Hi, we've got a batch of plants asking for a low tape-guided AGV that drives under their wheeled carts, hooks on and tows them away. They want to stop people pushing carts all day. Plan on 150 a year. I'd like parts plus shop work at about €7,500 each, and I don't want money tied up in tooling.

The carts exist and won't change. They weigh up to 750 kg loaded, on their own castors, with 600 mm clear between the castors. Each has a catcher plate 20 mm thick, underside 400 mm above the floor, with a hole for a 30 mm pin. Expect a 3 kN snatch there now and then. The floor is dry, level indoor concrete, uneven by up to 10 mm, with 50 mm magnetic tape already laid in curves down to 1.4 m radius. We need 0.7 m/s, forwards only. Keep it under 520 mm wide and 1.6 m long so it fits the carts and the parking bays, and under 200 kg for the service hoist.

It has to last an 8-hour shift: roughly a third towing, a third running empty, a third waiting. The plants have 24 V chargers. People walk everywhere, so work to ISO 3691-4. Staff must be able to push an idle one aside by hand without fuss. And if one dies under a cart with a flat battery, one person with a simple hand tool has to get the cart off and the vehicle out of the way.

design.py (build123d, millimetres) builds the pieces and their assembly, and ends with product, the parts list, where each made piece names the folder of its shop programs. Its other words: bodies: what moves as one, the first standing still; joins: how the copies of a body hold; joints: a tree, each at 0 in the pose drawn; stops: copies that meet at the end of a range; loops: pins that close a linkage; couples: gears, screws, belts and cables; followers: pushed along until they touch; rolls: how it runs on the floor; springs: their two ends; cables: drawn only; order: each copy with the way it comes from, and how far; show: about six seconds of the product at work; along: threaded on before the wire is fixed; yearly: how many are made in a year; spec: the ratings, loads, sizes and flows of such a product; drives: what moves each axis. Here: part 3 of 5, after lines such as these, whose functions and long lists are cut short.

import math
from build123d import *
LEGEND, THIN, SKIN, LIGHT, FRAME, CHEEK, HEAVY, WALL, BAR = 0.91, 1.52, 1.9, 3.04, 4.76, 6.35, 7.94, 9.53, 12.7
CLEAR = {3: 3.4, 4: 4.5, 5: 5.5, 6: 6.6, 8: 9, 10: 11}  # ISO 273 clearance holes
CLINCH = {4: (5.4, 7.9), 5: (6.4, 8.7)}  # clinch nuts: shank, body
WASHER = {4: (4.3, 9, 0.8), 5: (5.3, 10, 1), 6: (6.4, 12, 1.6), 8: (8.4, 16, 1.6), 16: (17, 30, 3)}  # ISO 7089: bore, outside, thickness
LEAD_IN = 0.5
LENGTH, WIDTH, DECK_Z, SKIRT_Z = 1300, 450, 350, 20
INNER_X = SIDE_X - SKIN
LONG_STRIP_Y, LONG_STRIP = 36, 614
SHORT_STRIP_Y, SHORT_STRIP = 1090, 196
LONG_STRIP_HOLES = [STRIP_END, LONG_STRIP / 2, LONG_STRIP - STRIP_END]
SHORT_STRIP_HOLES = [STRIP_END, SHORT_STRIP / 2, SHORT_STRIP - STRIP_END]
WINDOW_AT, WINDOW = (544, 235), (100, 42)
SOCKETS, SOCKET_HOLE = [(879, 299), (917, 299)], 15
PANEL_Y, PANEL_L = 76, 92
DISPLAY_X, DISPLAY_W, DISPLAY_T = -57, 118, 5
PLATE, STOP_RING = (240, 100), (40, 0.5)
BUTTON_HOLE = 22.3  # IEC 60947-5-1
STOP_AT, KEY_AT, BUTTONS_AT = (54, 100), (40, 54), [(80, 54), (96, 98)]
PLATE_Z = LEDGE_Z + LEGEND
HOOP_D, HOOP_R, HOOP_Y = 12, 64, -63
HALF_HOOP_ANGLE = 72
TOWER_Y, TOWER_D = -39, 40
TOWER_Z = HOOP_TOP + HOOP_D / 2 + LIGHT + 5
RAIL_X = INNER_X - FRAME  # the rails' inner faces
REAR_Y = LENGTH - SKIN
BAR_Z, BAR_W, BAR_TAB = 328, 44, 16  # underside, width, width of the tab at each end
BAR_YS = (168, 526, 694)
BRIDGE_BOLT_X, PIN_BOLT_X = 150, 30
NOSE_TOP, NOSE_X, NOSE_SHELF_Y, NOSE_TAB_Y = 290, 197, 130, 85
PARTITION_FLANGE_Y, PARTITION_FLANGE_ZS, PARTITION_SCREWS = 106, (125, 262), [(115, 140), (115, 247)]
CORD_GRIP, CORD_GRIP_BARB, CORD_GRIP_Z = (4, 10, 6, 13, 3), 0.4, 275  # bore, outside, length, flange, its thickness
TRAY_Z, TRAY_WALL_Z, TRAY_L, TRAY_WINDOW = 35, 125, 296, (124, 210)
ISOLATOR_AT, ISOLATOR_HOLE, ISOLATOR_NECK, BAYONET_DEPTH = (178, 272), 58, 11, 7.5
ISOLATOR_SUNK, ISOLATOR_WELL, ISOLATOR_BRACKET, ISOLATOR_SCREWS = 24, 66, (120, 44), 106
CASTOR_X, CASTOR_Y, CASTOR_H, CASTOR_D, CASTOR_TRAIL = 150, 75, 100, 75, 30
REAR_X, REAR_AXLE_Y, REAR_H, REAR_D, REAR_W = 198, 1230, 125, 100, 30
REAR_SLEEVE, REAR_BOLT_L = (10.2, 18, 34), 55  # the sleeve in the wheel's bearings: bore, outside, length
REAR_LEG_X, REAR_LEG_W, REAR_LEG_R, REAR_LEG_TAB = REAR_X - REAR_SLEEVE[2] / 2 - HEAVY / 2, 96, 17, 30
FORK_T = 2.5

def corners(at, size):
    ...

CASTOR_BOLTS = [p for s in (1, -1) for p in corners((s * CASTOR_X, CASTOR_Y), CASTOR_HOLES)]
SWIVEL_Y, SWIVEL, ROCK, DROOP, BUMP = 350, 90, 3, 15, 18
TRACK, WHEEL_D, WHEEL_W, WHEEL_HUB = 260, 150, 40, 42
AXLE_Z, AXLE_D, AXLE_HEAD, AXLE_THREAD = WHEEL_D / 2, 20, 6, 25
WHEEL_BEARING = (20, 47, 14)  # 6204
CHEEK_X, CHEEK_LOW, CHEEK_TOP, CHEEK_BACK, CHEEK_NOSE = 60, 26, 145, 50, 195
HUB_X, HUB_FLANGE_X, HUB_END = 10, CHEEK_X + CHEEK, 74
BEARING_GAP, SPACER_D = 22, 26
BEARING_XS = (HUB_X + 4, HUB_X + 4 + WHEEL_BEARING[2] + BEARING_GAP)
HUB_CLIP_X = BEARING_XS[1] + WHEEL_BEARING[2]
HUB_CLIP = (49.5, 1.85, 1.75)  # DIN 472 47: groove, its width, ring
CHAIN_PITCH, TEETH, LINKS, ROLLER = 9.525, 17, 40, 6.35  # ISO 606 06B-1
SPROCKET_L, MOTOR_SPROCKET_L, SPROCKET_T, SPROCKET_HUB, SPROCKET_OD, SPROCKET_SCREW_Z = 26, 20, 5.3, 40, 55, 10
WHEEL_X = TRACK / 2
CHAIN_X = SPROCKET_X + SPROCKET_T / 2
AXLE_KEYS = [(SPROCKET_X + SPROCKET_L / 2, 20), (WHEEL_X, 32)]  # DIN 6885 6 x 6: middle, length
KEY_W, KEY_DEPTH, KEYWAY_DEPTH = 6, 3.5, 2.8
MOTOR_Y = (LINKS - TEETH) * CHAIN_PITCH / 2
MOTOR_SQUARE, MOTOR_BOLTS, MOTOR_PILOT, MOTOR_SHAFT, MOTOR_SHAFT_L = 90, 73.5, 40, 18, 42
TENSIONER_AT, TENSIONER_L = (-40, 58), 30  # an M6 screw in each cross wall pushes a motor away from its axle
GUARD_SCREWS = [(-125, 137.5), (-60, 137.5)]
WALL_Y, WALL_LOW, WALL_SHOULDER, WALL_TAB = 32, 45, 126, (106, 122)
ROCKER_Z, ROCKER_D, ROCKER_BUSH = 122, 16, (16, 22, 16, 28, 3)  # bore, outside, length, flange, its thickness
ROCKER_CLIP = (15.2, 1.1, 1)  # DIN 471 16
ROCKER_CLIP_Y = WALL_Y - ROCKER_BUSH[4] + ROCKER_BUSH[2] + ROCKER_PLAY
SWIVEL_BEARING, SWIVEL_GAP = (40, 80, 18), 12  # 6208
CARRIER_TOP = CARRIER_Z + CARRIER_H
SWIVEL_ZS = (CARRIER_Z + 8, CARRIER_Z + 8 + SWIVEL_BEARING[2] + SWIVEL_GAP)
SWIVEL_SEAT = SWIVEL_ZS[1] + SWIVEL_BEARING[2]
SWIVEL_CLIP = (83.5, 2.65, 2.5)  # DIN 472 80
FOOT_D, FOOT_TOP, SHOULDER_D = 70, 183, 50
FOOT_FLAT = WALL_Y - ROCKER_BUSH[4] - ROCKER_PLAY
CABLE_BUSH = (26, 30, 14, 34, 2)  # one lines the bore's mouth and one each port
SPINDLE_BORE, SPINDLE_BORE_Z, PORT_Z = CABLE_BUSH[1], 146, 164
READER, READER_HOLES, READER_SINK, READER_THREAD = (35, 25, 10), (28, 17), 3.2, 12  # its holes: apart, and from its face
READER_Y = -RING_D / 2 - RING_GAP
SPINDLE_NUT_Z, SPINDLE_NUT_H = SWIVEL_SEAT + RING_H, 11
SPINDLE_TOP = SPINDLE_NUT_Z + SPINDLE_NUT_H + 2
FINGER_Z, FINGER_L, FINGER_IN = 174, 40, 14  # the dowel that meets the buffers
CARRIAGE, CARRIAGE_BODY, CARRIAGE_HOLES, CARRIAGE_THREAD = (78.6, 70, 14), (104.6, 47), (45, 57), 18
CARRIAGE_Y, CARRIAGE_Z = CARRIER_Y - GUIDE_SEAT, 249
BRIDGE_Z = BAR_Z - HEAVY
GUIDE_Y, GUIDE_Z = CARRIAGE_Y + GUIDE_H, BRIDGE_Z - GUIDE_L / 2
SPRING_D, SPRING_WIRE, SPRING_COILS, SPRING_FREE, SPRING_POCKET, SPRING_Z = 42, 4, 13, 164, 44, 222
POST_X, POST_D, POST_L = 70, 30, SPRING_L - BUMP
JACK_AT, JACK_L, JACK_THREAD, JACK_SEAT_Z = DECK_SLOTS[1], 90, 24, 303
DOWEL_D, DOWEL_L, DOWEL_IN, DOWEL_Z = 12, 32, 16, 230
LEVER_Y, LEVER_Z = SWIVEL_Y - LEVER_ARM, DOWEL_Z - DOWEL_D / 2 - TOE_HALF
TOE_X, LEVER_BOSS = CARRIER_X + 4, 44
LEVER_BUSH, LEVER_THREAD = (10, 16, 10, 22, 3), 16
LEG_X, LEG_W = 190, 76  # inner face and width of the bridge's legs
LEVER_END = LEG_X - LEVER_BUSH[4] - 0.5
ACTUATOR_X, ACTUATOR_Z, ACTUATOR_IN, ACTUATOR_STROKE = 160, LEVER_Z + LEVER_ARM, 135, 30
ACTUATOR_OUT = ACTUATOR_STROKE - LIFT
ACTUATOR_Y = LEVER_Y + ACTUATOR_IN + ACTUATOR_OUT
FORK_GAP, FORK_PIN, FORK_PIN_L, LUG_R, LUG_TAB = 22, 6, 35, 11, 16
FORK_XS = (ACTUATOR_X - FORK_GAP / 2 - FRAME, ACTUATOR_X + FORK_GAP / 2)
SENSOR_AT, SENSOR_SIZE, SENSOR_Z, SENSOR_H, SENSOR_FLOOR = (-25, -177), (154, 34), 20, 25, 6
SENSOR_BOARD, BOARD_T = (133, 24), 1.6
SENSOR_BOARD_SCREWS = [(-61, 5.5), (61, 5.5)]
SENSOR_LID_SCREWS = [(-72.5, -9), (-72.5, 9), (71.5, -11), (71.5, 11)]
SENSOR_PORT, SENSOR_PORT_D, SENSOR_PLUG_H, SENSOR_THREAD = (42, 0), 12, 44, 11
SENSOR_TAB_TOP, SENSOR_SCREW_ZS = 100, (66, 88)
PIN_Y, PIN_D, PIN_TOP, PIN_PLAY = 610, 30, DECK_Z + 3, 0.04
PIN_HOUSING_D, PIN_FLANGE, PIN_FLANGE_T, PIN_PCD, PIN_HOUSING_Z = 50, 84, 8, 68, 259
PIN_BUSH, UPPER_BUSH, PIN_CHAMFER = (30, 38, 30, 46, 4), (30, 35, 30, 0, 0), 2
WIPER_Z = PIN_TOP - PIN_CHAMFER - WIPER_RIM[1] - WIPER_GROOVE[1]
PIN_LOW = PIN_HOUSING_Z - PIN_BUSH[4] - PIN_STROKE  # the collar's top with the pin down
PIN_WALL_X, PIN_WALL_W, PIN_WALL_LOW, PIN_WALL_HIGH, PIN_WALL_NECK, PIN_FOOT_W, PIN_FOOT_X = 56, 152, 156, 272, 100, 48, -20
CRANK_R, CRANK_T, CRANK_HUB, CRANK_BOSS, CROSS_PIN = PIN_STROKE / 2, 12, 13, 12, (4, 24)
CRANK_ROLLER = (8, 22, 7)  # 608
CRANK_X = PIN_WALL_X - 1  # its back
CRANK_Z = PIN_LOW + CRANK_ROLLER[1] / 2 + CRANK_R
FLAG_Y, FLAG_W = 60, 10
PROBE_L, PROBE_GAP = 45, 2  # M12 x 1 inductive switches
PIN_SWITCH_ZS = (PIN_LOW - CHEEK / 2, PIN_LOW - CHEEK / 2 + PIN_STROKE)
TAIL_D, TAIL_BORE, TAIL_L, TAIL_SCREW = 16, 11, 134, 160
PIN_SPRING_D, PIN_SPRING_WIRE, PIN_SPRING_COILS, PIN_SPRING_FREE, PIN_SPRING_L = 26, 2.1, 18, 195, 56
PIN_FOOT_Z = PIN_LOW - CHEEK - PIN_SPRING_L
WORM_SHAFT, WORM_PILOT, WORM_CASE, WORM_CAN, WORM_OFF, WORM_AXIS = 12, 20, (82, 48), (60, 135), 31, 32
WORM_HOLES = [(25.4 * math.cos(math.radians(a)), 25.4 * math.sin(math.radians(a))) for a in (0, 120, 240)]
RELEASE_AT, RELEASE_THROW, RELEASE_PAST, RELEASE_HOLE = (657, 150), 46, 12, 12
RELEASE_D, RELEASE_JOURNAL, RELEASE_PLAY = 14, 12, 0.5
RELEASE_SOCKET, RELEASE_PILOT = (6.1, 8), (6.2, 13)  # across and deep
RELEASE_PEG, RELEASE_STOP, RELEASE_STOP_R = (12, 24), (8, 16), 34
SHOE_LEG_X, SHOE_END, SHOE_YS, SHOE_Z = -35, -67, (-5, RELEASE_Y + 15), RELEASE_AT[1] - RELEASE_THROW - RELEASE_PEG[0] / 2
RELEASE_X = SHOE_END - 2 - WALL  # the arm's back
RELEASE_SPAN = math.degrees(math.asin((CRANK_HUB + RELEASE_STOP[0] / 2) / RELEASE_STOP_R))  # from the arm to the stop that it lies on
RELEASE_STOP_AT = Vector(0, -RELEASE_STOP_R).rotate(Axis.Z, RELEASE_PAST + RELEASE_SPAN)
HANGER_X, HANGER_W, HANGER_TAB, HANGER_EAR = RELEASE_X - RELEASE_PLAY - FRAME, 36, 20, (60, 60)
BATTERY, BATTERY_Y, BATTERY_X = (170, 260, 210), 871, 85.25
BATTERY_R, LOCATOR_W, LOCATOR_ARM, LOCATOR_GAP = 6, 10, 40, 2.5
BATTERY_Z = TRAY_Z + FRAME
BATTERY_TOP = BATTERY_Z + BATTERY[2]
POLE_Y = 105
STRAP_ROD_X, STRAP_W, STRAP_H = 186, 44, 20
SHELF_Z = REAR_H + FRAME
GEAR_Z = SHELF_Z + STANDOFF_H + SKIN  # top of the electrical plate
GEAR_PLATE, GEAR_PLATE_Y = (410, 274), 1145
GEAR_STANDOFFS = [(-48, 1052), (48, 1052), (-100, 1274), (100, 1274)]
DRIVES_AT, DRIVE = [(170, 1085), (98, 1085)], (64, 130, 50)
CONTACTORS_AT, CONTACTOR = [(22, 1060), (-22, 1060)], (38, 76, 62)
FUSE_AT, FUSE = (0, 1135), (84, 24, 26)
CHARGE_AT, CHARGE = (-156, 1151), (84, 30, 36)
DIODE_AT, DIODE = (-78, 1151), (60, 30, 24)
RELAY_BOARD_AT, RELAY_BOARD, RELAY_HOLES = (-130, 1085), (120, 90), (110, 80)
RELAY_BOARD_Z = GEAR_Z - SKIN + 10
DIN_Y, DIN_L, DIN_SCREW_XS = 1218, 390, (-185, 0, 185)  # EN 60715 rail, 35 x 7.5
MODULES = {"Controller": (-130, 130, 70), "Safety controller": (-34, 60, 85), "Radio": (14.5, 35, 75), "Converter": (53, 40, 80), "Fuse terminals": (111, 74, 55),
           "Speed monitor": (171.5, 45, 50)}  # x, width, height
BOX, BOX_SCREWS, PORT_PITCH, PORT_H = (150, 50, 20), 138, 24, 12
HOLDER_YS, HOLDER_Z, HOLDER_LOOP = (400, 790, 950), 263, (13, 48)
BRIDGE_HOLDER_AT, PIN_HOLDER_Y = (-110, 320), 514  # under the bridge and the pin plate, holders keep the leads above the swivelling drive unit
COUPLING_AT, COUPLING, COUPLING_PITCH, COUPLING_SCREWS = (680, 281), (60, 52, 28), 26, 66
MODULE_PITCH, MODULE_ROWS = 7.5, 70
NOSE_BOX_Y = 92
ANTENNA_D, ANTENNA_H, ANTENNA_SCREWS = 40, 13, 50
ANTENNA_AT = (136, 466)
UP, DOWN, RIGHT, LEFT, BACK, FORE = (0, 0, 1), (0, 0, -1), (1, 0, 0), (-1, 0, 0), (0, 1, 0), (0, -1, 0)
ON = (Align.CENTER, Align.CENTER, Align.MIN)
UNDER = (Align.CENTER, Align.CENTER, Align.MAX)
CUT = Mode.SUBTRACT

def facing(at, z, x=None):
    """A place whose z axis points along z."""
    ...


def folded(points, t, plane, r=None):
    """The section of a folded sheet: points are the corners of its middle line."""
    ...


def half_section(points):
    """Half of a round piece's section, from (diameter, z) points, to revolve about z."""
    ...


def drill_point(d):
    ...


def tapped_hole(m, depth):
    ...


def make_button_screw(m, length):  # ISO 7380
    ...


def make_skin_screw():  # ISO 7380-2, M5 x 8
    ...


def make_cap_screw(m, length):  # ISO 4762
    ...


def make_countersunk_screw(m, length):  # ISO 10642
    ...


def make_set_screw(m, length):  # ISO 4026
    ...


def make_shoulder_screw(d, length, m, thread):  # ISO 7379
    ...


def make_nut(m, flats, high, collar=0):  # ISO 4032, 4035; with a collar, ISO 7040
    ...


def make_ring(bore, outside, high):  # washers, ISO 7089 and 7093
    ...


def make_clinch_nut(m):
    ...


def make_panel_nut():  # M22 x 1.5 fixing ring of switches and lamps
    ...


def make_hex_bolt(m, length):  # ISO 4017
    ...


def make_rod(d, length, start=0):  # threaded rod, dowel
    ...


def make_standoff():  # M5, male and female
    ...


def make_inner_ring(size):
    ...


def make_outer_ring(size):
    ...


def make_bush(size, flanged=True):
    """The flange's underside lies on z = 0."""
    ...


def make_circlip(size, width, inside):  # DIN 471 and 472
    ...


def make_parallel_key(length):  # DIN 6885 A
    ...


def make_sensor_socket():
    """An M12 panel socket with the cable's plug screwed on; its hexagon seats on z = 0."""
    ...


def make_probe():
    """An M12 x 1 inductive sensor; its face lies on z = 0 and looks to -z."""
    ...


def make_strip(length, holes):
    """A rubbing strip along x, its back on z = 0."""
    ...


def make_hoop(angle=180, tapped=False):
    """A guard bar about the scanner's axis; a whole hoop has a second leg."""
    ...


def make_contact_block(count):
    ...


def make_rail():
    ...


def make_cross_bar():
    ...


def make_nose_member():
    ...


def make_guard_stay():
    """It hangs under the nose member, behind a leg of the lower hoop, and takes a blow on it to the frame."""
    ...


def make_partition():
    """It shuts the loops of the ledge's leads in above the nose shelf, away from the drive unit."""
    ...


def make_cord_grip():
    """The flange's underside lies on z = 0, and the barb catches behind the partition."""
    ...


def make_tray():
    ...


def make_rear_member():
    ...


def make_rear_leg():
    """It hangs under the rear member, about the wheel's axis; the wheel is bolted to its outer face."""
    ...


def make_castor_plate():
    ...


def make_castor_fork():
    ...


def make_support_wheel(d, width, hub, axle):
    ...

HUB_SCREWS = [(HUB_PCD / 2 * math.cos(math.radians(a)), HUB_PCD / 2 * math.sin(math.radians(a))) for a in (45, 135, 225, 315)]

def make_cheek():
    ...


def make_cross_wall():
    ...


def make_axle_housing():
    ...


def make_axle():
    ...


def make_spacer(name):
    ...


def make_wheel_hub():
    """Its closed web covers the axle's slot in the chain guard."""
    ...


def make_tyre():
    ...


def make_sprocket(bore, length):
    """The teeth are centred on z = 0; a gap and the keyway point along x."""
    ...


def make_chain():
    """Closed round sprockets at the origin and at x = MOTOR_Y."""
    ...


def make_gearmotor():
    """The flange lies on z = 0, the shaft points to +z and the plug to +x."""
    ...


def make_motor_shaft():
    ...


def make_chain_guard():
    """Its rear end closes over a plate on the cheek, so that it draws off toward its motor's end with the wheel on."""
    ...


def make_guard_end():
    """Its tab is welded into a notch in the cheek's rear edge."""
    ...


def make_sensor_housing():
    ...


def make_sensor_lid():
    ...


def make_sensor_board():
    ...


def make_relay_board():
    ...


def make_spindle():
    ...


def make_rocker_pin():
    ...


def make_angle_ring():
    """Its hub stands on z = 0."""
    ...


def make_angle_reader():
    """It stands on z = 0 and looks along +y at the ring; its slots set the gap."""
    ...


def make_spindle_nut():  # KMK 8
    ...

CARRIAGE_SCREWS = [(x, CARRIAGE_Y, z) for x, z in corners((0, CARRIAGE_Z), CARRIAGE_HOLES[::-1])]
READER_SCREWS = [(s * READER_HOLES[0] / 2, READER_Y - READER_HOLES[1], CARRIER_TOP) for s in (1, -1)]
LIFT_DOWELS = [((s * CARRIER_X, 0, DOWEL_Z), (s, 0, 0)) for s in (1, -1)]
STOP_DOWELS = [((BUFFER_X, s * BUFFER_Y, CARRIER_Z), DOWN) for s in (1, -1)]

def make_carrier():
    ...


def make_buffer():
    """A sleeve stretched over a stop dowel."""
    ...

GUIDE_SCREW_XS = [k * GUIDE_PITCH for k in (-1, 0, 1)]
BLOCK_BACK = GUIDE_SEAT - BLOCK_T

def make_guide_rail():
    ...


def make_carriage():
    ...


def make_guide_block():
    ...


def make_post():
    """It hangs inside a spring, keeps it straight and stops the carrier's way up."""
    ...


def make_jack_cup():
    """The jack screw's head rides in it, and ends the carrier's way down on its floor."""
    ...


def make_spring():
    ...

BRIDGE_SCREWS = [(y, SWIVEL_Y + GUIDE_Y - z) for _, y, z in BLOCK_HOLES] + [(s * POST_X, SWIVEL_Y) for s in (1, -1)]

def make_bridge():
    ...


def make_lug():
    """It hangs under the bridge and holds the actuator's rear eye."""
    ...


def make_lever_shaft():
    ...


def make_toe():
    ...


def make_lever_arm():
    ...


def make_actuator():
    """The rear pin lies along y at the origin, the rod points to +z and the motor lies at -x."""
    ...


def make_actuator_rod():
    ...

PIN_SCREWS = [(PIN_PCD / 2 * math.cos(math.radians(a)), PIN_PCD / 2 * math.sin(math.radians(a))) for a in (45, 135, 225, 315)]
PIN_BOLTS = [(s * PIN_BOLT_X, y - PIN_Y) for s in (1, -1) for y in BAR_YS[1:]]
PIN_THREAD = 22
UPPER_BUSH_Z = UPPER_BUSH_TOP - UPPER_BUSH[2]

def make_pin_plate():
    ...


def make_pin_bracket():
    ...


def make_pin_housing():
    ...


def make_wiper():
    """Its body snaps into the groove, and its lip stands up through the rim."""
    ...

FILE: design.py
def make_tow_pin():
    with BuildPart() as pin:
        revolve(half_section([(0, PIN_LOW), (PIN_D - PIN_PLAY - 2, PIN_LOW), (PIN_D - PIN_PLAY, PIN_LOW + 1), (PIN_D - PIN_PLAY, PIN_TOP - PIN_CHAMFER),
                              (PIN_D - PIN_PLAY - 2 * PIN_CHAMFER, PIN_TOP), (0, PIN_TOP)]), Axis.Z)
        with Locations(facing((0, 0, PIN_LOW), DOWN)):
            add(tapped_hole(10, PIN_THREAD), mode=CUT)
    return pin.part


def make_collar():
    """The roller runs on it. One finger slides in the bracket, the other passes the switches. Its far side is folded down and out to a shoe for the hand release."""
    edge, near, far = CRANK_X - CRANK_T - 1.5, FLAG_Y - FLAG_W / 2, FLAG_Y + FLAG_W / 2
    flag, guide, heel, back = PIN_WALL_X - PROBE_GAP, PIN_WALL_X + FRAME + 3, edge - 14, -16
    top, shoe = -CHEEK / 2, SHOE_Z - PIN_LOW - CHEEK / 2
    with BuildPart() as collar:
        with BuildSketch() as flat:
            Polygon((back, -16), (heel, -far), (flag, -far), (flag, -near), (edge, -near), (edge, near), (guide, near), (guide, far), (heel, far), (heel, SHOE_YS[1]), (back, SHOE_YS[1]), align=None)
            fillet(flat.vertices().filter_by_position(Axis.X, heel + 1, guide), 2)
        extrude(amount=-CHEEK)
        extrude(folded([(back, top), (SHOE_LEG_X, top), (SHOE_LEG_X, shoe), (SHOE_END, shoe)], CHEEK, Plane.XZ.offset(-SHOE_YS[0])), SHOE_YS[1] - SHOE_YS[0], BACK)
        Hole(5.1)
    return collar.part


def make_pin_tail():
    """It guides the spring; the screw through it clamps the collar to the pin."""
    return make_ring(TAIL_BORE, TAIL_D, TAIL_L)


def make_pin_spring():
    return make_ring(PIN_SPRING_D - 2 * PIN_SPRING_WIRE, PIN_SPRING_D, PIN_SPRING_L)


CROSS_PIN_SEAT = CROSS_PIN[0] - 0.02


def make_crank():
    """Its back lies on z = 0 and its throw along x; a cross pin drives it."""
    with BuildPart() as crank:
        with BuildSketch():
            with Locations((CRANK_R / 2, 0)):
                SlotCenterToCenter(CRANK_R, 2 * CRANK_HUB)
        extrude(amount=CRANK_T)
        with Locations((CRANK_R, 0, CRANK_T)):
            Cylinder(CRANK_BOSS / 2, 1, align=ON)
            Hole(4)  # M8
        Hole(WORM_SHAFT / 2)
        with Locations(facing((0, 0, CRANK_T / 2), BACK)):
            Hole(CROSS_PIN_SEAT / 2)
    return crank.part


RELEASE_SEATS = [d - 0.03 for d in (RELEASE_PEG[0], RELEASE_STOP[0], RELEASE_JOURNAL)]  # holes for peg and stop; the shaft's journal
RELEASE_SHOULDER, RELEASE_END = -FRAME - 2 * RELEASE_PLAY, RELEASE_PLAY - INNER_X - RELEASE_X

def make_hanger():
    """It hangs under the pin's plate, about the release's axis, and carries the shaft's inner end and the stop."""
    up, half, (y, z), edge = BRIDGE_Z - RELEASE_AT[1], HANGER_W / 2, tuple(RELEASE_STOP_AT)[:2], 13
    with BuildPart() as hanger:
        with BuildSketch(Plane.YZ) as flat:
            Polygon((-half, up), (-half, -half), (y - edge, z - edge), (y + edge, z - edge), (y + edge, z + edge), (half, half), (half, up), align=None)
            fillet(flat.vertices().filter_by_position(Axis.Y, z - edge - 1, half + 1), 6)
            with Locations((0, up)):
                Rectangle(HANGER_TAB, 2 * (HEAVY - 2))
            Circle(RELEASE_JOURNAL / 2 + 0.2, mode=CUT)
            with Locations((y, z)):
                Circle(RELEASE_SEATS[1] / 2, mode=CUT)
        extrude(amount=FRAME)
    return hanger.part


def make_release_arm():
    """Its back lies on z = 0 and its throw along x; a cross pin drives it."""
    with BuildPart() as arm:
        with BuildSketch():
            with Locations((RELEASE_THROW / 2, 0)):
                SlotCenterToCenter(RELEASE_THROW, 2 * CRANK_HUB)
        extrude(amount=WALL)
        Hole(RELEASE_JOURNAL / 2)
        with Locations((RELEASE_THROW, 0, 0)):
            Hole(RELEASE_SEATS[0] / 2)
        with Locations(facing((0, 0, WALL / 2), BACK)):
            Hole(CROSS_PIN_SEAT / 2)
    return arm.part


def make_release_shaft():
    """It counts from the arm's back. The outer end runs in the rail, and has the socket for the key."""
    journal, (pilot, deep) = RELEASE_SEATS[2], RELEASE_PILOT
    with BuildPart() as shaft:
        revolve(half_section([(0, WALL), (journal - 2 * LEAD_IN, WALL), (journal, WALL - LEAD_IN), (journal, RELEASE_SHOULDER), (RELEASE_D, RELEASE_SHOULDER), (RELEASE_D, RELEASE_END + LEAD_IN),
                              (RELEASE_D - 2 * LEAD_IN, RELEASE_END), (pilot, RELEASE_END), (pilot, RELEASE_END + deep), (0, RELEASE_END + deep + drill_point(pilot))]), Axis.Z)
        with BuildSketch(Plane.XY.offset(RELEASE_END)):
            RegularPolygon(RELEASE_SOCKET[0] / 2, 6, major_radius=False)
        extrude(amount=RELEASE_SOCKET[1], mode=CUT)
        with Locations(facing((0, 0, WALL / 2), BACK)):
            Hole(CROSS_PIN[0] / 2)
    return shaft.part


def make_worm_motor():
    """The mounting face lies on z = 0, the shaft points to +z and the motor lies at -x."""
    with BuildPart() as motor:
        Cylinder(WORM_CASE[0] / 2, WORM_CASE[1], align=UNDER)
        fillet(motor.edges().group_by(Axis.Z)[0], 5)
        Cylinder(WORM_PILOT / 2, 3, align=ON)
        with Locations(facing((0, WORM_OFF, -WORM_AXIS), LEFT)):
            Cylinder(13, WORM_CASE[0])
            with Locations((0, 0, WORM_CAN[1])):
                Cylinder(WORM_CAN[0] / 2, WORM_CAN[1] - 28, align=UNDER)
        chamfer(motor.edges().group_by(Axis.X)[0], 4)
        Hole(WORM_SHAFT / 2 + 0.05, 30)
        with Locations(*WORM_HOLES):
            Cylinder(3, 14, align=UNDER, mode=CUT)  # M6
    return motor.part


def make_worm_shaft():
    end = FRAME + PIN_WALL_X - CRANK_X + CRANK_T
    with BuildPart() as shaft:
        with Locations((0, 0, end)):
            Cylinder(WORM_SHAFT / 2, end + 29.9, align=UNDER)
        chamfer(shaft.edges().filter_by(GeomType.CIRCLE), LEAD_IN)
        with Locations(facing((0, 0, end - CRANK_T / 2), BACK)):
            Hole(CROSS_PIN[0] / 2)
    return shaft.part


# ---------------------------------------------------------------- Batteries and electrics
def make_battery():
    with BuildPart() as battery:
        Box(*BATTERY, align=ON)
        fillet(battery.edges().filter_by(Axis.Z), BATTERY_R)
        with BuildSketch(Plane.XY.offset(BATTERY[2] - 24)):  # joint under the lid
            RectangleRounded(*BATTERY[:2], BATTERY_R)
            RectangleRounded(BATTERY[0] - 3, BATTERY[1] - 3, 5, mode=CUT)
        extrude(amount=2, mode=CUT)
        with Locations((0, 0, BATTERY[2])), GridLocations(0, 2 * POLE_Y, 1, 2):  # poles under their boots
            Cylinder(12, 14, align=ON)
    return battery.part


def make_locator():
    """It slides on the strap's rod until its two slants meet a battery's outer corners, whatever the case's size."""
    x, y = BATTERY_X + BATTERY[0] / 2 + LOCATOR_GAP - STRAP_ROD_X, BATTERY[1] / 2 + LOCATOR_GAP
    slant = 2 * LOCATOR_GAP + BATTERY_R * (2 - math.sqrt(2)) - 0.1
    with BuildPart() as locator:
        with BuildSketch():
            with Locations((LOCATOR_W + 4, 0)):
                RectangleRounded(LOCATOR_W + 4 - x + LOCATOR_ARM, 2 * (y + LOCATOR_W), 3, align=(Align.MAX, Align.CENTER))
            Polygon((x, slant - y), (x, y - slant), (x - slant, y), (x - 2 * LOCATOR_ARM, y), (x - 2 * LOCATOR_ARM, -y), (x - slant, -y), align=None, mode=CUT)
            SlotCenterToCenter(2 * LOCATOR_GAP, CLEAR[8], mode=CUT)
        extrude(amount=FRAME)
    return locator.part


def make_strap():
    y, z = (STRAP_W - LIGHT) / 2, LIGHT / 2
    with BuildPart() as strap:
        extrude(folded([(-y, STRAP_H), (-y, z), (y, z), (y, STRAP_H)], LIGHT, Plane.YZ), STRAP_ROD_X + 14, both=True)
        with GridLocations(2 * STRAP_ROD_X, 0, 2, 1):
            Hole(CLEAR[8] / 2)
    return strap.part


def ears(at, size, along_x=False):
    """The two fixing holes of a unit on the electrical plate."""
    reach = (size[0] if along_x else size[1]) / 2 - 5
    return [(at[0] + s * reach * along_x, at[1] + s * reach * (not along_x)) for s in (1, -1)]


GEAR_SCREWS = [*(p for at in DRIVES_AT for p in ears(at, DRIVE)), *(p for at in CONTACTORS_AT for p in ears(at, CONTACTOR)),
               *ears(FUSE_AT, FUSE, True), *ears(CHARGE_AT, CHARGE, True), *ears(DIODE_AT, DIODE, True)]
DIN_SCREWS = [(x, DIN_Y) for x in DIN_SCREW_XS]
EAR_T, FOOT_T = 3, 4


def make_gear_plate():
    x, z = GEAR_PLATE[0] / 2 + 4, -SKIN / 2
    with BuildPart() as plate:
        extrude(folded([(-x, -14), (-x, z), (x, z), (x, -14)], SKIN, Plane.XZ.offset(-GEAR_PLATE_Y)), GEAR_PLATE[1] / 2, both=True)
        with BuildSketch():
            with Locations(*GEAR_STANDOFFS):
                Circle(CLEAR[5] / 2)
            with Locations(*GEAR_SCREWS, *DIN_SCREWS):
                Circle(CLINCH[4][0] / 2)
            with Locations(*corners(RELAY_BOARD_AT, RELAY_HOLES)):
                Circle(2.1)  # clinch standoffs
        extrude(amount=-SKIN, mode=CUT)
    return plate.part


def make_unit(size, terminals, along_x=False, ribs=0):
    """A unit on a base with two ears, with screw terminals on top."""
    case = (size[0] - 20, size[1]) if along_x else (size[0], size[1] - 20)
    with BuildPart() as unit:
        Box(*case, size[2], align=ON)
        chamfer(unit.edges().group_by(Axis.Z)[-1], 2)
        Box(*size[:2], EAR_T, align=ON)
        with Locations(*ears((0, 0), size, along_x)):
            Hole(CLEAR[4] / 2)
        with Locations(*[(x, y, size[2]) for x, y in terminals]):
            Box(13, 13, 6, align=ON)
        if ribs:
            with Locations((0, 0, size[2] / 2)), GridLocations(case[0], 10, 2, ribs):
                Box(6, 5, size[2] - 16, mode=CUT)
    return unit.part


DRIVE_TERMINALS = [(-16, -40), (16, -20), (-16, 40), (16, 40), (0, 40), (16, 0)]  # motor, enable, supply, commands, encoder out, brake release
CONTACTOR_TERMINALS = [(0, -18), (0, 0), (0, 18)]  # in, coil and mirror contact, out
FUSE_TERMINALS = [(-20, 0), (20, 0)]
CHARGE_TERMINALS = [(20, 0), (0, 0), (-20, 0)]  # diode, coil and contact, socket
DIODE_TERMINALS = [(-10, 0), (10, 0)]  # anode, cathode


def make_din_rail():
    with BuildPart() as rail:
        with BuildSketch(Plane.YZ):
            Polygon((-13.5, 0), (13.5, 0), (13.5, 6.5), (17.5, 6.5), (17.5, 7.5), (12.5, 7.5), (12.5, 1), (-12.5, 1), (-12.5, 7.5), (-17.5, 7.5), (-17.5, 6.5), (-13.5, 6.5), align=None)
        extrude(amount=DIN_L / 2, both=True)
        with Locations(*[(x, 0) for x in DIN_SCREW_XS]):
            Hole(CLEAR[4] / 2)
    return rail.part


def make_module(name):
    """A case that clips on the rail, with a row of terminals on each shoulder."""
    _, width, high = MODULES[name]
    with BuildPart() as module:
        with BuildSketch(Plane.YZ):
            Polygon((-45, 4), (45, 4), (45, high - 14), (24, high - 14), (24, high), (-24, high), (-24, high - 14), (-45, high - 14), align=None)
            Polygon((-17, 4), (17, 4), (17, 6.5), (17.5, 6.5), (17.5, 7.5), (-17.5, 7.5), (-17.5, 6.5), (-17, 6.5), align=None, mode=CUT)
        extrude(amount=width / 2, both=True)
        with Locations((0, 0, high - 14)), GridLocations(MODULE_PITCH, MODULE_ROWS, int(width / MODULE_PITCH) - 1, 2):
            Box(4.5, 6, 8, mode=CUT)
        with Locations((0, 0, high)):
            Box(width - 10, 34, 2, mode=CUT)
    return module.part


def make_plug_box():
    with BuildPart() as box:
        Box(BOX[0] - 24, *BOX[1:], align=ON)
        chamfer(box.edges().group_by(Axis.Z)[-1], 2)
        Box(*BOX[:2], FOOT_T, align=ON)
        with GridLocations(BOX_SCREWS, 0, 2, 1):
            Hole(CLEAR[4] / 2)
        with Locations((0, 0, BOX[2])), GridLocations(PORT_PITCH, PORT_PITCH, 5, 2):  # keyed M12 plugs
            Cylinder(7, PORT_H, align=ON)
    return box.part


def make_coupling():
    """The two motor cables part here, so that the drive unit comes out whole. They lie along x."""
    with BuildPart() as coupling:
        Box(COUPLING[0] - 24, *COUPLING[1:], align=ON)
        chamfer(coupling.edges().group_by(Axis.Z)[-1], 2)
        Box(16, COUPLING_SCREWS + 12, FOOT_T, align=ON)
        with GridLocations(0, COUPLING_SCREWS, 1, 2):
            Hole(CLEAR[4] / 2)
        with Locations(*[facing((0, s * COUPLING_PITCH / 2, COUPLING[2] / 2), RIGHT) for s in (1, -1)]):  # keyed M23 plugs
            Cylinder(11.5, COUPLING[0])
    return coupling.part


def make_cable_holder():
    """Its screw lies at the origin and its loop along y."""
    deep, high = HOLDER_LOOP
    with BuildPart() as holder:
        with BuildSketch(Plane.YZ):
            with Locations((high / 2 + 7, deep / 2 + 2)):
                RectangleRounded(high + 4, deep + 4, 4)
                RectangleRounded(high, deep, 2, mode=CUT)
            with Locations((2, FOOT_T / 2)):
                Rectangle(14, FOOT_T)
        extrude(amount=6, both=True)
        Hole(CLEAR[4] / 2, FOOT_T + 1)
    return holder.part


def make_gauge():
    """It looks along -z through the window."""
    with BuildPart() as gauge:
        Box(BOX[0], WINDOW[1] + 20, FOOT_T, align=ON)
        Box(WINDOW[0] + 10, WINDOW[1] + 10, 20, align=ON)
        Box(WINDOW[0] - 14, WINDOW[1] - 12, 1, align=ON, mode=CUT)
        with GridLocations(BOX_SCREWS, 0, 2, 1):
            Hole(CLEAR[4] / 2)
    return gauge.part


def make_charge_socket(pin):
    """Its collar seats on the rail at z = 0 and ends flush with the skin. Unlike pins keep the charger's poles apart."""
    with BuildPart() as socket:
        Cylinder(SOCKET_HOLE / 2 - 0.75, SKIN, align=ON)
        Cylinder(6, 22, align=UNDER)  # M12 x 1
        with Locations((0, 0, SKIN)):
            Cylinder(pin / 2, 18, align=UNDER, mode=CUT)
    return socket.part


def make_isolator_bracket():
    """It sinks the isolator, so that the knob stays inside the rear skin."""
    x, end, low, high = ISOLATOR_WELL / 2, ISOLATOR_BRACKET[0] / 2, LIGHT / 2, ISOLATOR_SUNK - LIGHT / 2
    with BuildPart() as bracket:
        extrude(folded([(-end, high), (-x, high), (-x, low), (x, low), (x, high), (end, high)], LIGHT, Plane.XZ), ISOLATOR_BRACKET[1] / 2, both=True)
        Hole(BUTTON_HOLE / 2)
        with GridLocations(ISOLATOR_SCREWS, 0, 2, 1):
            Hole(CLEAR[4] / 2)
    return bracket.part


def make_isolator():
    """Its case seats behind the panel at z = 0, its M22 neck passes through."""
    with BuildPart() as isolator:
        Box(56, 56, 50, align=UNDER)
        chamfer(isolator.edges().group_by(Axis.Z)[0], 4)
        Cylinder(11, ISOLATOR_NECK, align=ON)
        with Locations((0, 0, ISOLATOR_NECK)):
            Hole(4.1, 10)
            Box(3.2, 12.4, 9, align=UNDER, mode=CUT)
        with Locations((0, 0, ISOLATOR_NECK - BAYONET_DEPTH)):
            Cylinder(6.5, 3.2, mode=CUT)
    return isolator.part


def make_isolator_knob():
    """Its bayonet lets it out only when it is turned off."""
    with BuildPart() as knob:
        with Locations((0, 0, ISOLATOR_NECK)):
            Cylinder(4, 10, align=UNDER)
            Cylinder(18, 4, align=ON)
            Box(36, 9, 13, align=ON)
        with Locations((0, 0, ISOLATOR_NECK - BAYONET_DEPTH)):
            Box(12, 3, 3)
    return knob.part


def make_antenna():
    with BuildPart() as antenna:
        Cylinder(ANTENNA_D / 2, ANTENNA_H, align=ON)
        fillet(antenna.edges().group_by(Axis.Z)[-1], 5)
        with BuildSketch():
            SlotCenterToCenter(ANTENNA_SCREWS, 12, rotation=90)
            with GridLocations(0, ANTENNA_SCREWS, 1, 2):
                Circle(CLEAR[4] / 2, mode=CUT)
        extrude(amount=EAR_T)
    return antenna.part


# ---------------------------------------------------------------- Places
SIGNS = (1, -1)
UNIT, PIN_UNIT = Pos(0, SWIVEL_Y), Pos(0, PIN_Y)
SIDES = [UNIT, UNIT * Rot(0, 0, 180)]
AXLES = [side * facing((0, 0, AXLE_Z), RIGHT, UP) for side in SIDES]
MOTORS = [side * facing((CHEEK_X, -MOTOR_Y, AXLE_Z), RIGHT, UP) for side in SIDES]
CHAINS = [side * facing((CHAIN_X, 0, AXLE_Z), LEFT, FORE) for side in SIDES]
MOTOR_TURN = 180 / TEETH  # the two sprockets stand half a tooth apart
HUB_OUT = Rot(180, 0, 0)
MOTOR_SPROCKETS = [chain * Pos(MOTOR_Y, 0) * Rot(0, 0, 90 - MOTOR_TURN) * HUB_OUT for chain in CHAINS]
MOTOR_SCREWS = [motor * Pos(x, y, CHEEK) for motor in MOTORS for x, y in corners((0, 0), (MOTOR_BOLTS, MOTOR_BOLTS))]
SENSOR = UNIT * Pos(*SENSOR_AT, SENSOR_Z)
SENSOR_SCREWS = [UNIT * facing((CHEEK_X - LIGHT, SENSOR_AT[1], z), LEFT) for z in SENSOR_SCREW_ZS]
PORTS = [side * facing((0, -FOOT_FLAT, PORT_Z), FORE) for side in SIDES]
GUIDE, JACK = UNIT * facing((0, GUIDE_Y, GUIDE_Z), FORE, UP), Pos(*JACK_AT, JACK_SEAT_Z + DROOP)
ACTUATOR = facing((ACTUATOR_X, ACTUATOR_Y, ACTUATOR_Z), FORE, UP)
FORK_PINS = [(FORK_XS[1] + FRAME + WASHER[6][2] - FORK_PIN_L, y, ACTUATOR_Z) for y in (ACTUATOR_Y, LEVER_Y)]
WORM_AT = (PIN_WALL_X + FRAME, PIN_Y, CRANK_Z)
CRANK = facing((CRANK_X, PIN_Y, CRANK_Z), LEFT, DOWN)
CRANK_PIN = CRANK * Pos(CRANK_R, 0, CRANK_T + 1)
RELEASE = facing((RELEASE_X, *RELEASE_AT), RIGHT, DOWN) * Rot(0, 0, RELEASE_PAST + 2 * RELEASE_SPAN)
TENSIONERS = [side * facing((TENSIONER_AT[0], 0, TENSIONER_AT[1]), BACK) for side in SIDES]
CASTORS = [(s * CASTOR_X, CASTOR_Y, CASTOR_H) for s in SIGNS]
CASTOR_AXLES = [(x, y + CASTOR_TRAIL, CASTOR_D / 2) for x, y, _ in CASTORS]
REAR_AXLES = [(s * REAR_X, REAR_AXLE_Y, REAR_D / 2) for s in SIGNS]
REAR_HUBS = [facing(at, (s, 0, 0)) * Pos(0, 0, -REAR_SLEEVE[2] / 2) for s, at in zip(SIGNS, REAR_AXLES)]
STRAP_RODS, STRAP_ROD_L = [(s * STRAP_ROD_X, BATTERY_Y) for s in SIGNS], 240
NOSE_BOX, SIDE_BOX = Pos(0, NOSE_BOX_Y, CASTOR_H + FRAME), facing((-RAIL_X, *WINDOW_AT), RIGHT, BACK)
GAUGE, COUPLER = facing((RAIL_X, *WINDOW_AT), LEFT, BACK), facing((RAIL_X, *COUPLING_AT), LEFT, BACK)
ISOLATOR = facing((ISOLATOR_AT[0], REAR_Y - FRAME - ISOLATOR_SUNK, ISOLATOR_AT[1]), BACK, UP)
ISOLATOR_FEET = [ISOLATOR * facing((s * ISOLATOR_SCREWS / 2, 0, ISOLATOR_SUNK - LIGHT), DOWN) for s in SIGNS]
SCANNER, TOWER, DISPLAY = Pos(0, HOOP_Y), Pos(0, TOWER_Y, TOWER_Z), Pos(DISPLAY_X, PANEL_Y, PLATE_Z)
STOP, (KEY, *BUTTONS) = Pos(*STOP_AT, PLATE_Z + STOP_RING[1]), [Pos(x, y, PLATE_Z) for x, y in (KEY_AT, *BUTTONS_AT)]
PIN_HOLDER, BRIDGE_HOLDER = facing((0, PIN_HOLDER_Y, BRIDGE_Z), DOWN, LEFT), facing((*BRIDGE_HOLDER_AT, BRIDGE_Z), DOWN, FORE)
HOLDERS = [*(facing((s * RAIL_X, y, HOLDER_Z), (-s, 0, 0), (0, -s, 0)) for s in SIGNS for y in HOLDER_YS), PIN_HOLDER, BRIDGE_HOLDER]
HATCH_Z = DECK_Z + SKIN

if __name__ == "__main__":
    rail, cross_bar, hoop, half_hoop = make_rail(), make_cross_bar(), make_hoop(), make_hoop(HALF_HOOP_ANGLE)
    long_strip, short_strip = make_strip(LONG_STRIP, LONG_STRIP_HOLES), make_strip(SHORT_STRIP, SHORT_STRIP_HOLES)
    cheek, cross_wall, axle_housing, axle, chain_guard = make_cheek(), make_cross_wall(), make_axle_housing(), make_axle(), make_chain_guard()
    gearmotor, motor_shaft, chain, wheel_hub, tyre = make_gearmotor(), make_motor_shaft(), make_chain(), make_wheel_hub(), make_tyre()
    axle_sprocket, motor_sprocket = make_sprocket(AXLE_D, SPROCKET_L), make_sprocket(MOTOR_SHAFT, MOTOR_SPROCKET_L)
    m4x8, m5x8, skin_screw, m10x20 = make_button_screw(4, 8), make_button_screw(5, 8), make_skin_screw(), make_hex_bolt(10, 20)
    m3x6, m8_lock_nut, m4_clinch, panel_nut, probe = make_button_screw(3, 6), make_nut(8, 13, 6.8, 2.4), make_clinch_nut(4), make_panel_nut(), make_probe()
    probe_nut, contacts, m3x8, cable_bush = make_nut(12, 18, 6), make_contact_block(2), make_button_screw(3, 8), make_bush(CABLE_BUSH)
    assembly = Compound(children=[
        *[Pos(x, 0) * rail for x in (RAIL_X, -INNER_X)],  # Rail
        Pos() * make_nose_member(),  # Nose member-1
        *[Pos(s * HOOP_R, 0) * make_guard_stay() for s in SIGNS],  # Guard stay
        Pos(0, BATTERY_Y) * make_tray(),  # Battery tray-1
        Pos() * make_rear_member(),  # Rear member-1
        *[Pos(0, y, BAR_Z) * cross_bar for y in BAR_YS],  # Cross bar
        *[Pos(at) * make_castor_plate() for at in CASTORS],  # Castor plate
        *[Pos(at) * make_castor_fork() for at in CASTORS],  # Castor fork
        *[facing(at, RIGHT) * make_support_wheel(CASTOR_D, 25, 32, 8) for at in CASTOR_AXLES],  # Castor wheel
        *[facing((x, y, CASTOR_H - FORK_T), DOWN) * make_hex_bolt(8, 20) for x, y in CASTOR_BOLTS],  # Castor bolt
        *[Pos(x, y, CASTOR_H + FRAME) * m8_lock_nut for x, y in CASTOR_BOLTS],  # Castor nut
        *[Pos(s * REAR_LEG_X, REAR_AXLE_Y, REAR_D / 2) * make_rear_leg() for s in SIGNS],  # Rear wheel bracket
        *[facing(at, RIGHT) * make_support_wheel(REAR_D, REAR_W, REAR_W, REAR_SLEEVE[1]) for at in REAR_AXLES],  # Rear wheel
        *[at * make_ring(*REAR_SLEEVE) for at in REAR_HUBS],  # Rear wheel sleeve
        *[at * Pos(0, 0, REAR_SLEEVE[2]) * make_hex_bolt(10, REAR_BOLT_L) for at in REAR_HUBS],  # Rear wheel bolt
        *[at * facing((0, 0, -HEAVY), DOWN) * make_nut(10, 16, 8.4, 3) for at in REAR_HUBS],  # Rear wheel nut

        *[side * cheek for side in SIDES],  # Cheek
        *[side * cross_wall for side in SIDES],  # Cross wall
        *[side * make_guard_end() for side in SIDES],  # Chain guard end
        *[side * facing((0, WALL_Y, ROCKER_Z), FORE) * make_bush(ROCKER_BUSH) for side in SIDES],  # Rocker bush
        *[at * axle_housing for at in AXLES],  # Axle housing
        *[at * Pos(x, y, HUB_END) * make_button_screw(6, 16) for at in AXLES for x, y in HUB_SCREWS],  # Housing screw
        *[at * axle for at in AXLES],  # Axle
        *[at * Pos(0, 0, x) * make_inner_ring(WHEEL_BEARING) for at in AXLES for x in BEARING_XS],  # Wheel bearing inner
        *[at * Pos(0, 0, x) * make_outer_ring(WHEEL_BEARING) for at in AXLES for x in BEARING_XS],  # Wheel bearing outer
        *[at * Pos(0, 0, BEARING_XS[1] - BEARING_GAP) * make_spacer("Inner sleeve") for at in AXLES],  # Inner sleeve
        *[at * Pos(0, 0, BEARING_XS[1] - BEARING_GAP) * make_spacer("Outer sleeve") for at in AXLES],  # Outer sleeve
        *[at * Pos(0, 0, HUB_CLIP_X) * make_circlip(HUB_CLIP, 4.4, True) for at in AXLES],  # Housing circlip
        *[at * Pos(0, 0, HUB_CLIP_X) * make_spacer("Axle spacer") for at in AXLES],  # Axle spacer
        *[at * facing((AXLE_D / 2 - KEY_DEPTH, 0, AXLE_KEYS[0][0]), RIGHT, UP) * make_parallel_key(AXLE_KEYS[0][1]) for at in AXLES],  # Sprocket key
        *[at * facing((AXLE_D / 2 - KEY_DEPTH, 0, AXLE_KEYS[1][0]), RIGHT, UP) * make_parallel_key(AXLE_KEYS[1][1]) for at in AXLES],  # Wheel key
        *[at * Rot(0, 0, 90) * HUB_OUT * axle_sprocket for at in CHAINS],  # Axle sprocket
        *[at * Pos(0, 0, WHEEL_X) * wheel_hub for at in AXLES],  # Wheel hub
        *[at * Pos(0, 0, WHEEL_X) * tyre for at in AXLES],  # Tyre
        *[at * Pos(0, 0, WHEEL_X + WHEEL_HUB / 2) * make_ring(*WASHER[16]) for at in AXLES],  # Wheel washer
        *[at * Pos(0, 0, WHEEL_X + WHEEL_HUB / 2 + WASHER[16][2]) * make_nut(16, 24, 14.8, 4.8) for at in AXLES],  # Wheel nut
        *[at * gearmotor for at in MOTORS],  # Gearmotor
        *[at * Rot(0, 0, MOTOR_TURN) * motor_shaft for at in MOTORS],  # Motor shaft
        *[at * make_ring(*WASHER[8]) for at in MOTOR_SCREWS],  # Motor washer
        *[at * Pos(0, 0, WASHER[8][2]) * make_cap_screw(8, 20) for at in MOTOR_SCREWS],  # Motor screw
        *[at * motor_sprocket for at in MOTOR_SPROCKETS],  # Motor sprocket
        *[at * facing((MOTOR_SHAFT / 2 + KEY_W - KEY_DEPTH + 8, 0, SPROCKET_SCREW_Z), RIGHT) * make_set_screw(5, 8) for at in MOTOR_SPROCKETS],  # Sprocket set screw
        *[at * chain for at in CHAINS],  # Chain
        *[at * Pos(0, 0, MOTOR_Y - MOTOR_SQUARE / 2 - 4) * make_hex_bolt(6, TENSIONER_L) for at in TENSIONERS],  # Tension screw
        *[at * Pos(0, 0, WALL_Y + WALL) * make_nut(6, 10, 5.2) for at in TENSIONERS],  # Tension nut
        *[side * chain_guard for side in SIDES],  # Chain guard
        *[side * facing((HUB_FLANGE_X + SKIN, y, z), RIGHT) * m5x8 for side in SIDES for y, z in GUARD_SCREWS],  # Chain guard screw
        SENSOR * make_sensor_housing(),  # Sensor housing-1
        SENSOR * Pos(0, 0, SENSOR_FLOOR) * make_sensor_board(),  # Sensor board-1
        *[SENSOR * Pos(x, y, SENSOR_FLOOR + BOARD_T) * m3x6 for x, y in SENSOR_BOARD_SCREWS],  # Sensor board screw
        SENSOR * make_sensor_lid(),  # Sensor lid-1
        SENSOR * Pos(*SENSOR_PORT, SENSOR_H + LIGHT) * make_sensor_socket(),  # Sensor socket-1
        SENSOR * facing((*SENSOR_PORT, SENSOR_H), DOWN) * probe_nut,  # Sensor nut-1
        *[SENSOR * Pos(x, y, SENSOR_H + LIGHT) * make_button_screw(3, 10) for x, y in SENSOR_LID_SCREWS],  # Sensor lid screw
        *[at * make_ring(*WASHER[5]) for at in SENSOR_SCREWS],  # Sensor washer
        *[at * Pos(0, 0, WASHER[5][2]) * make_cap_screw(5, 10) for at in SENSOR_SCREWS],  # Sensor screw

        UNIT * make_spindle(),  # Spindle-1
        UNIT * facing((FOOT_D / 2 - FINGER_IN, 0, FINGER_Z), RIGHT) * make_rod(DOWEL_D, FINGER_L),  # Spindle finger-1
        *[at * cable_bush for at in (*PORTS, UNIT * Pos(0, 0, SPINDLE_TOP))],  # Cable bush
        UNIT * facing((0, 0, ROCKER_Z), BACK) * make_rocker_pin(),  # Rocker pin-1
        *[side * facing((0, ROCKER_CLIP_Y, ROCKER_Z), BACK, RIGHT) * make_circlip(ROCKER_CLIP, 2.2, False) for side in SIDES],  # Rocker circlip
        *[UNIT * Pos(0, 0, z) * make_inner_ring(SWIVEL_BEARING) for z in SWIVEL_ZS],  # Swivel bearing inner
        *[UNIT * Pos(0, 0, z) * make_outer_ring(SWIVEL_BEARING) for z in SWIVEL_ZS],  # Swivel bearing outer
        UNIT * Pos(0, 0, SWIVEL_ZS[1] - SWIVEL_GAP) * make_spacer("Spindle spacer"),  # Spindle spacer-1
        UNIT * Pos(0, 0, SWIVEL_ZS[1] - SWIVEL_GAP) * make_spacer("Swivel sleeve"),  # Swivel sleeve-1
        UNIT * Pos(0, 0, SWIVEL_ZS[0] - SWIVEL_CLIP[2]) * make_circlip(SWIVEL_CLIP, 6.5, True),  # Carrier circlip-1
        UNIT * Pos(0, 0, SWIVEL_SEAT) * make_angle_ring(),  # Angle ring-1
        UNIT * Pos(0, 0, SPINDLE_NUT_Z) * make_spindle_nut(),  # Spindle nut-1
        UNIT * make_carrier(),  # Carrier-1

        *[UNIT * facing(at, way) * Pos(0, 0, -DOWEL_IN) * make_rod(DOWEL_D, DOWEL_L) for at, way in STOP_DOWELS],  # Stop dowel
        *[UNIT * facing(at, way) * make_buffer() for at, way in STOP_DOWELS],  # Buffer
        UNIT * Pos(0, READER_Y, CARRIER_TOP) * make_angle_reader(),  # Angle sensor-1
        *[UNIT * Pos(at) * Pos(0, 0, READER[2] - READER_SINK) * make_cap_screw(3, 16) for at in READER_SCREWS],  # Angle sensor screw
        GUIDE * Pos(CARRIAGE_Z - GUIDE_Z, 0) * make_carriage(),  # Carriage-1
        *[UNIT * facing(at, BACK) * Pos(0, 0, CARRIAGE[2]) * make_cap_screw(6, 30) for at in CARRIAGE_SCREWS],  # Carriage screw
        GUIDE * make_guide_rail(),  # Guide rail-1
        GUIDE * make_guide_block(),  # Guide block-1
        *[GUIDE * facing((x, 0, BLOCK_BACK), DOWN) * make_cap_screw(6, 50) for x in GUIDE_SCREW_XS],  # Guide rail screw
        *[UNIT * facing(at, way) * Pos(0, 0, -DOWEL_IN) * make_rod(DOWEL_D, DOWEL_L) for at, way in LIFT_DOWELS],  # Lift dowel

        Pos() * make_bridge(),  # Bridge-1
        *[facing((s * BRIDGE_BOLT_X, y, BRIDGE_Z), DOWN) * m10x20 for s in SIGNS for y in BAR_YS[:2]],  # Bridge bolt
        *[UNIT * Pos(s * POST_X, 0, BRIDGE_Z) * make_post() for s in SIGNS],  # Post
        *[Pos(x, y, BAR_Z) * make_cap_screw(8, 25) for x, y in BRIDGE_SCREWS[:4]],  # Guide block bolt
        *[Pos(x, y, BAR_Z) * make_cap_screw(8, 25) for x, y in BRIDGE_SCREWS[4:]],  # Post bolt
        *[UNIT * Pos(s * POST_X, 0, SPRING_Z) * make_spring() for s in SIGNS],  # Suspension spring
        Pos(JACK_AT) * make_jack_cup(),  # Jack cup-1
        JACK * make_cap_screw(8, JACK_L),  # Jack screw-1
        *[Pos(x, ACTUATOR_Y, ACTUATOR_Z) * make_lug() for x in FORK_XS],  # Actuator lug
        *[facing((s * LEG_X, LEVER_Y, LEVER_Z), (-s, 0, 0)) * make_bush(LEVER_BUSH) for s in SIGNS],  # Lever bush
        facing((0, LEVER_Y, LEVER_Z), RIGHT, UP) * make_lever_shaft(),  # Lever shaft-1
        *[Pos(x, LEVER_Y, LEVER_Z) * make_toe() for x in (TOE_X, -TOE_X - HEAVY)],  # Lever toe
        *[Pos(x, LEVER_Y, LEVER_Z) * make_lever_arm() for x in FORK_XS],  # Lever arm
        *[facing((s * LEVER_END, LEVER_Y, LEVER_Z), (s, 0, 0)) * make_shoulder_screw(10, 16, 8, 13) for s in SIGNS],  # Lever pivot
        ACTUATOR * make_actuator(),  # Lift actuator-1
        ACTUATOR * Pos(0, 0, ACTUATOR_OUT) * make_actuator_rod(),  # Lift actuator rod-1
        *[facing(at, RIGHT) * make_shoulder_screw(FORK_PIN, FORK_PIN_L, 5, 9.5) for at in FORK_PINS],  # Actuator pin
        *[facing((x, y, z), RIGHT) * make_ring(*WASHER[6]) for _, y, z in FORK_PINS for x in (FORK_XS[1] + FRAME, FORK_XS[0] - WASHER[6][2])],  # Actuator pin washer
        *[facing(at, LEFT) * make_nut(5, 8, 4.7, 1.5) for at in FORK_PINS],  # Actuator pin nut

        PIN_UNIT * make_pin_plate(),  # Pin plate-1
        PIN_UNIT * make_pin_bracket(),  # Pin bracket-1
        *[PIN_UNIT * facing((x, y, BRIDGE_Z), DOWN) * m10x20 for x, y in PIN_BOLTS],  # Pin plate bolt
        PIN_UNIT * make_pin_housing(),  # Pin housing-1
        *[PIN_UNIT * Pos(x, y, BAR_Z + PIN_FLANGE_T) * make_cap_screw(8, 16) for x, y in PIN_SCREWS],  # Pin housing screw
        PIN_UNIT * facing((0, 0, PIN_HOUSING_Z), DOWN) * make_bush(PIN_BUSH),  # Lower pin bush-1
        PIN_UNIT * facing((0, 0, UPPER_BUSH_Z), DOWN) * make_bush(UPPER_BUSH, flanged=False),  # Upper pin bush-1
        PIN_UNIT * Pos(0, 0, WIPER_Z) * make_wiper(),  # Wiper-1
        PIN_UNIT * make_tow_pin(),  # Tow pin-1
        PIN_UNIT * Pos(0, 0, PIN_LOW) * make_collar(),  # Pin collar-1
        PIN_UNIT * Pos(0, 0, PIN_LOW - CHEEK - TAIL_L) * make_pin_tail(),  # Pin tail-1
        PIN_UNIT * facing((0, 0, PIN_LOW - CHEEK - TAIL_L), DOWN) * make_cap_screw(10, TAIL_SCREW),  # Pin tail screw-1
        PIN_UNIT * Pos(0, 0, PIN_FOOT_Z) * make_pin_spring(),  # Pin spring-1
        facing(WORM_AT, LEFT, UP) * make_worm_motor(),  # Pin motor-1
        facing(WORM_AT, LEFT, DOWN) * make_worm_shaft(),  # Pin motor shaft-1
        *[facing((PIN_WALL_X, PIN_Y + v, CRANK_Z + u), LEFT) * make_countersunk_screw(6, 16) for u, v in WORM_HOLES],  # Pin motor screw
        CRANK * make_crank(),  # Crank-1
        CRANK * facing((0, -CROSS_PIN[1] / 2, CRANK_T / 2), BACK) * make_rod(*CROSS_PIN),  # Crank cross pin-1
        CRANK_PIN * make_inner_ring(CRANK_ROLLER),  # Crank roller inner-1
        CRANK_PIN * make_outer_ring(CRANK_ROLLER),  # Crank roller outer-1
        CRANK_PIN * Pos(0, 0, CRANK_ROLLER[2]) * make_cap_screw(8, 20),  # Crank roller screw-1
        *[facing((PIN_WALL_X, PIN_Y - FLAG_Y, z), RIGHT) * probe for z in PIN_SWITCH_ZS],  # Inductive switch
        *[facing((PIN_WALL_X + FRAME, PIN_Y - FLAG_Y, z), RIGHT) * probe_nut for z in PIN_SWITCH_ZS],  # Sensor nut
        Pos(HANGER_X, *RELEASE_AT) * make_hanger(),  # Release hanger-1
        facing((HANGER_X, *RELEASE_AT), RIGHT, BACK) * Pos(RELEASE_STOP_AT) * make_rod(*RELEASE_STOP),  # Release stop-1
        RELEASE * make_release_shaft(),  # Release shaft-1
        RELEASE * make_release_arm(),  # Release arm-1
        RELEASE * Pos(RELEASE_THROW, 0) * make_rod(*RELEASE_PEG),  # Release peg-1
        RELEASE * facing((0, -CROSS_PIN[1] / 2, WALL / 2), BACK) * make_rod(*CROSS_PIN),  # Release cross pin-1

        *[Pos(s * BATTERY_X, BATTERY_Y, BATTERY_Z) * make_battery() for s in SIGNS],  # Battery
        *[Pos(x, y, BATTERY_Z) * Rot(0, 0, turn) * make_locator() for (x, y), turn in zip(STRAP_RODS, (0, 180))],  # Battery locator
        Pos(0, BATTERY_Y, BATTERY_TOP) * make_strap(),  # Battery strap-1
        *[Pos(x, y, TRAY_Z - 9 + STRAP_ROD_L) * make_rod(8, STRAP_ROD_L, -STRAP_ROD_L) for x, y in STRAP_RODS],  # Strap rod
        *[facing((x, y, z), way) * make_nut(8, 13, 6.8) for z, way in ((TRAY_Z, DOWN), (BATTERY_Z + FRAME, UP)) for x, y in STRAP_RODS],  # Rod nut
        *[Pos(x, y, BATTERY_TOP + LIGHT) * m8_lock_nut for x, y in STRAP_RODS],  # Strap nut
        *[Pos(x, y, SHELF_Z) * make_standoff() for x, y in GEAR_STANDOFFS],  # Standoff
        Pos(0, 0, GEAR_Z) * make_gear_plate(),  # Electrical plate-1
        *[Pos(x, y, GEAR_Z) * m5x8 for x, y in GEAR_STANDOFFS],  # Electrical plate screw
        *[facing((x, y, GEAR_Z - SKIN), DOWN) * m4_clinch for x, y in GEAR_SCREWS + DIN_SCREWS],  # Plate clinch nut
        *[Pos(x, y, GEAR_Z - SKIN) * make_ring(3, 4.2, 10) for x, y in corners(RELAY_BOARD_AT, RELAY_HOLES)],  # Board standoff
        Pos(*RELAY_BOARD_AT, RELAY_BOARD_Z) * make_relay_board(),  # Relay board-1
        *[Pos(x, y, RELAY_BOARD_Z + BOARD_T) * m3x6 for x, y in corners(RELAY_BOARD_AT, RELAY_HOLES)],  # Relay board screw
        *[Pos(x, y, GEAR_Z) * make_unit(DRIVE, DRIVE_TERMINALS, ribs=9) for x, y in DRIVES_AT],  # Motor drive
        *[Pos(x, y, GEAR_Z) * make_unit(CONTACTOR, CONTACTOR_TERMINALS) for x, y in CONTACTORS_AT],  # Contactor
        Pos(*FUSE_AT, GEAR_Z) * make_unit(FUSE, FUSE_TERMINALS, along_x=True),  # Main fuse-1
        Pos(*CHARGE_AT, GEAR_Z) * make_unit(CHARGE, CHARGE_TERMINALS, along_x=True),  # Charge relay-1
        Pos(*DIODE_AT, GEAR_Z) * make_unit(DIODE, DIODE_TERMINALS, along_x=True),  # Charge diode-1
        *[Pos(x, y, GEAR_Z + EAR_T) * m4x8 for x, y in GEAR_SCREWS],  # Unit screw
        Pos(0, DIN_Y, GEAR_Z) * make_din_rail(),  # Mounting rail-1
        *[Pos(x, y, GEAR_Z + 1) * m4x8 for x, y in DIN_SCREWS],  # Mounting rail screw
        Pos(MODULES["Controller"][0], DIN_Y, GEAR_Z) * make_module("Controller"),  # Controller-1
        Pos(MODULES["Safety controller"][0], DIN_Y, GEAR_Z) * make_module("Safety controller"),  # Safety controller-1
        Pos(MODULES["Radio"][0], DIN_Y, GEAR_Z) * make_module("Radio"),  # Radio-1
        Pos(MODULES["Converter"][0], DIN_Y, GEAR_Z) * make_module("Converter"),  # Converter-1
        Pos(MODULES["Fuse terminals"][0], DIN_Y, GEAR_Z) * make_module("Fuse terminals"),  # Fuse terminals-1
        Pos(MODULES["Speed monitor"][0], DIN_Y, GEAR_Z) * make_module("Speed monitor"),  # Speed monitor-1
        ISOLATOR * make_isolator(),  # Isolator-1
        ISOLATOR * make_isolator_knob(),  # Isolator knob-1
        ISOLATOR * facing((0, 0, LIGHT), DOWN) * panel_nut,  # Isolator nut-1
        ISOLATOR * make_isolator_bracket(),  # Isolator bracket-1
        *[at * make_ring(*WASHER[4]) for at in ISOLATOR_FEET],  # Isolator washer
        *[at * Pos(0, 0, WASHER[4][2]) * m4x8 for at in ISOLATOR_FEET],  # Isolator screw
        *[at * make_plug_box() for at in (NOSE_BOX, SIDE_BOX)],  # Plug box
        GAUGE * make_gauge(),  # Battery gauge-1
        *[at * Pos(s * BOX_SCREWS / 2, 0, FOOT_T) * m4x8 for at in (NOSE_BOX, SIDE_BOX, GAUGE) for s in SIGNS],  # Box screw
        COUPLER * make_coupling(),  # Motor coupling-1
        *[COUPLER * Pos(0, s * COUPLING_SCREWS / 2, FOOT_T) * m4x8 for s in SIGNS],  # Box screw
        facing((INNER_X, *SOCKETS[0]), RIGHT) * make_charge_socket(4),  # Plus socket-1
        facing((INNER_X, *SOCKETS[1]), RIGHT) * make_charge_socket(6),  # Minus socket-1
        *[at * make_cable_holder() for at in HOLDERS],  # Cable holder
        *[at * Pos(0, 0, FOOT_T) * m4x8 for at in HOLDERS],  # Cable holder screw
        Pos() * make_partition(),  # Nose partition-1
        *[facing((s * (RAIL_X - THIN), y, z), (-s, 0, 0)) * make_button_screw(4, 6) for s in SIGNS for y, z in PARTITION_SCREWS],  # Partition screw
        facing((0, NOSE_SHELF_Y, CORD_GRIP_Z), BACK) * make_cord_grip(),  # Cord grip-1
        Pos(*ANTENNA_AT, BAR_Z) * make_antenna(),  # Antenna-1
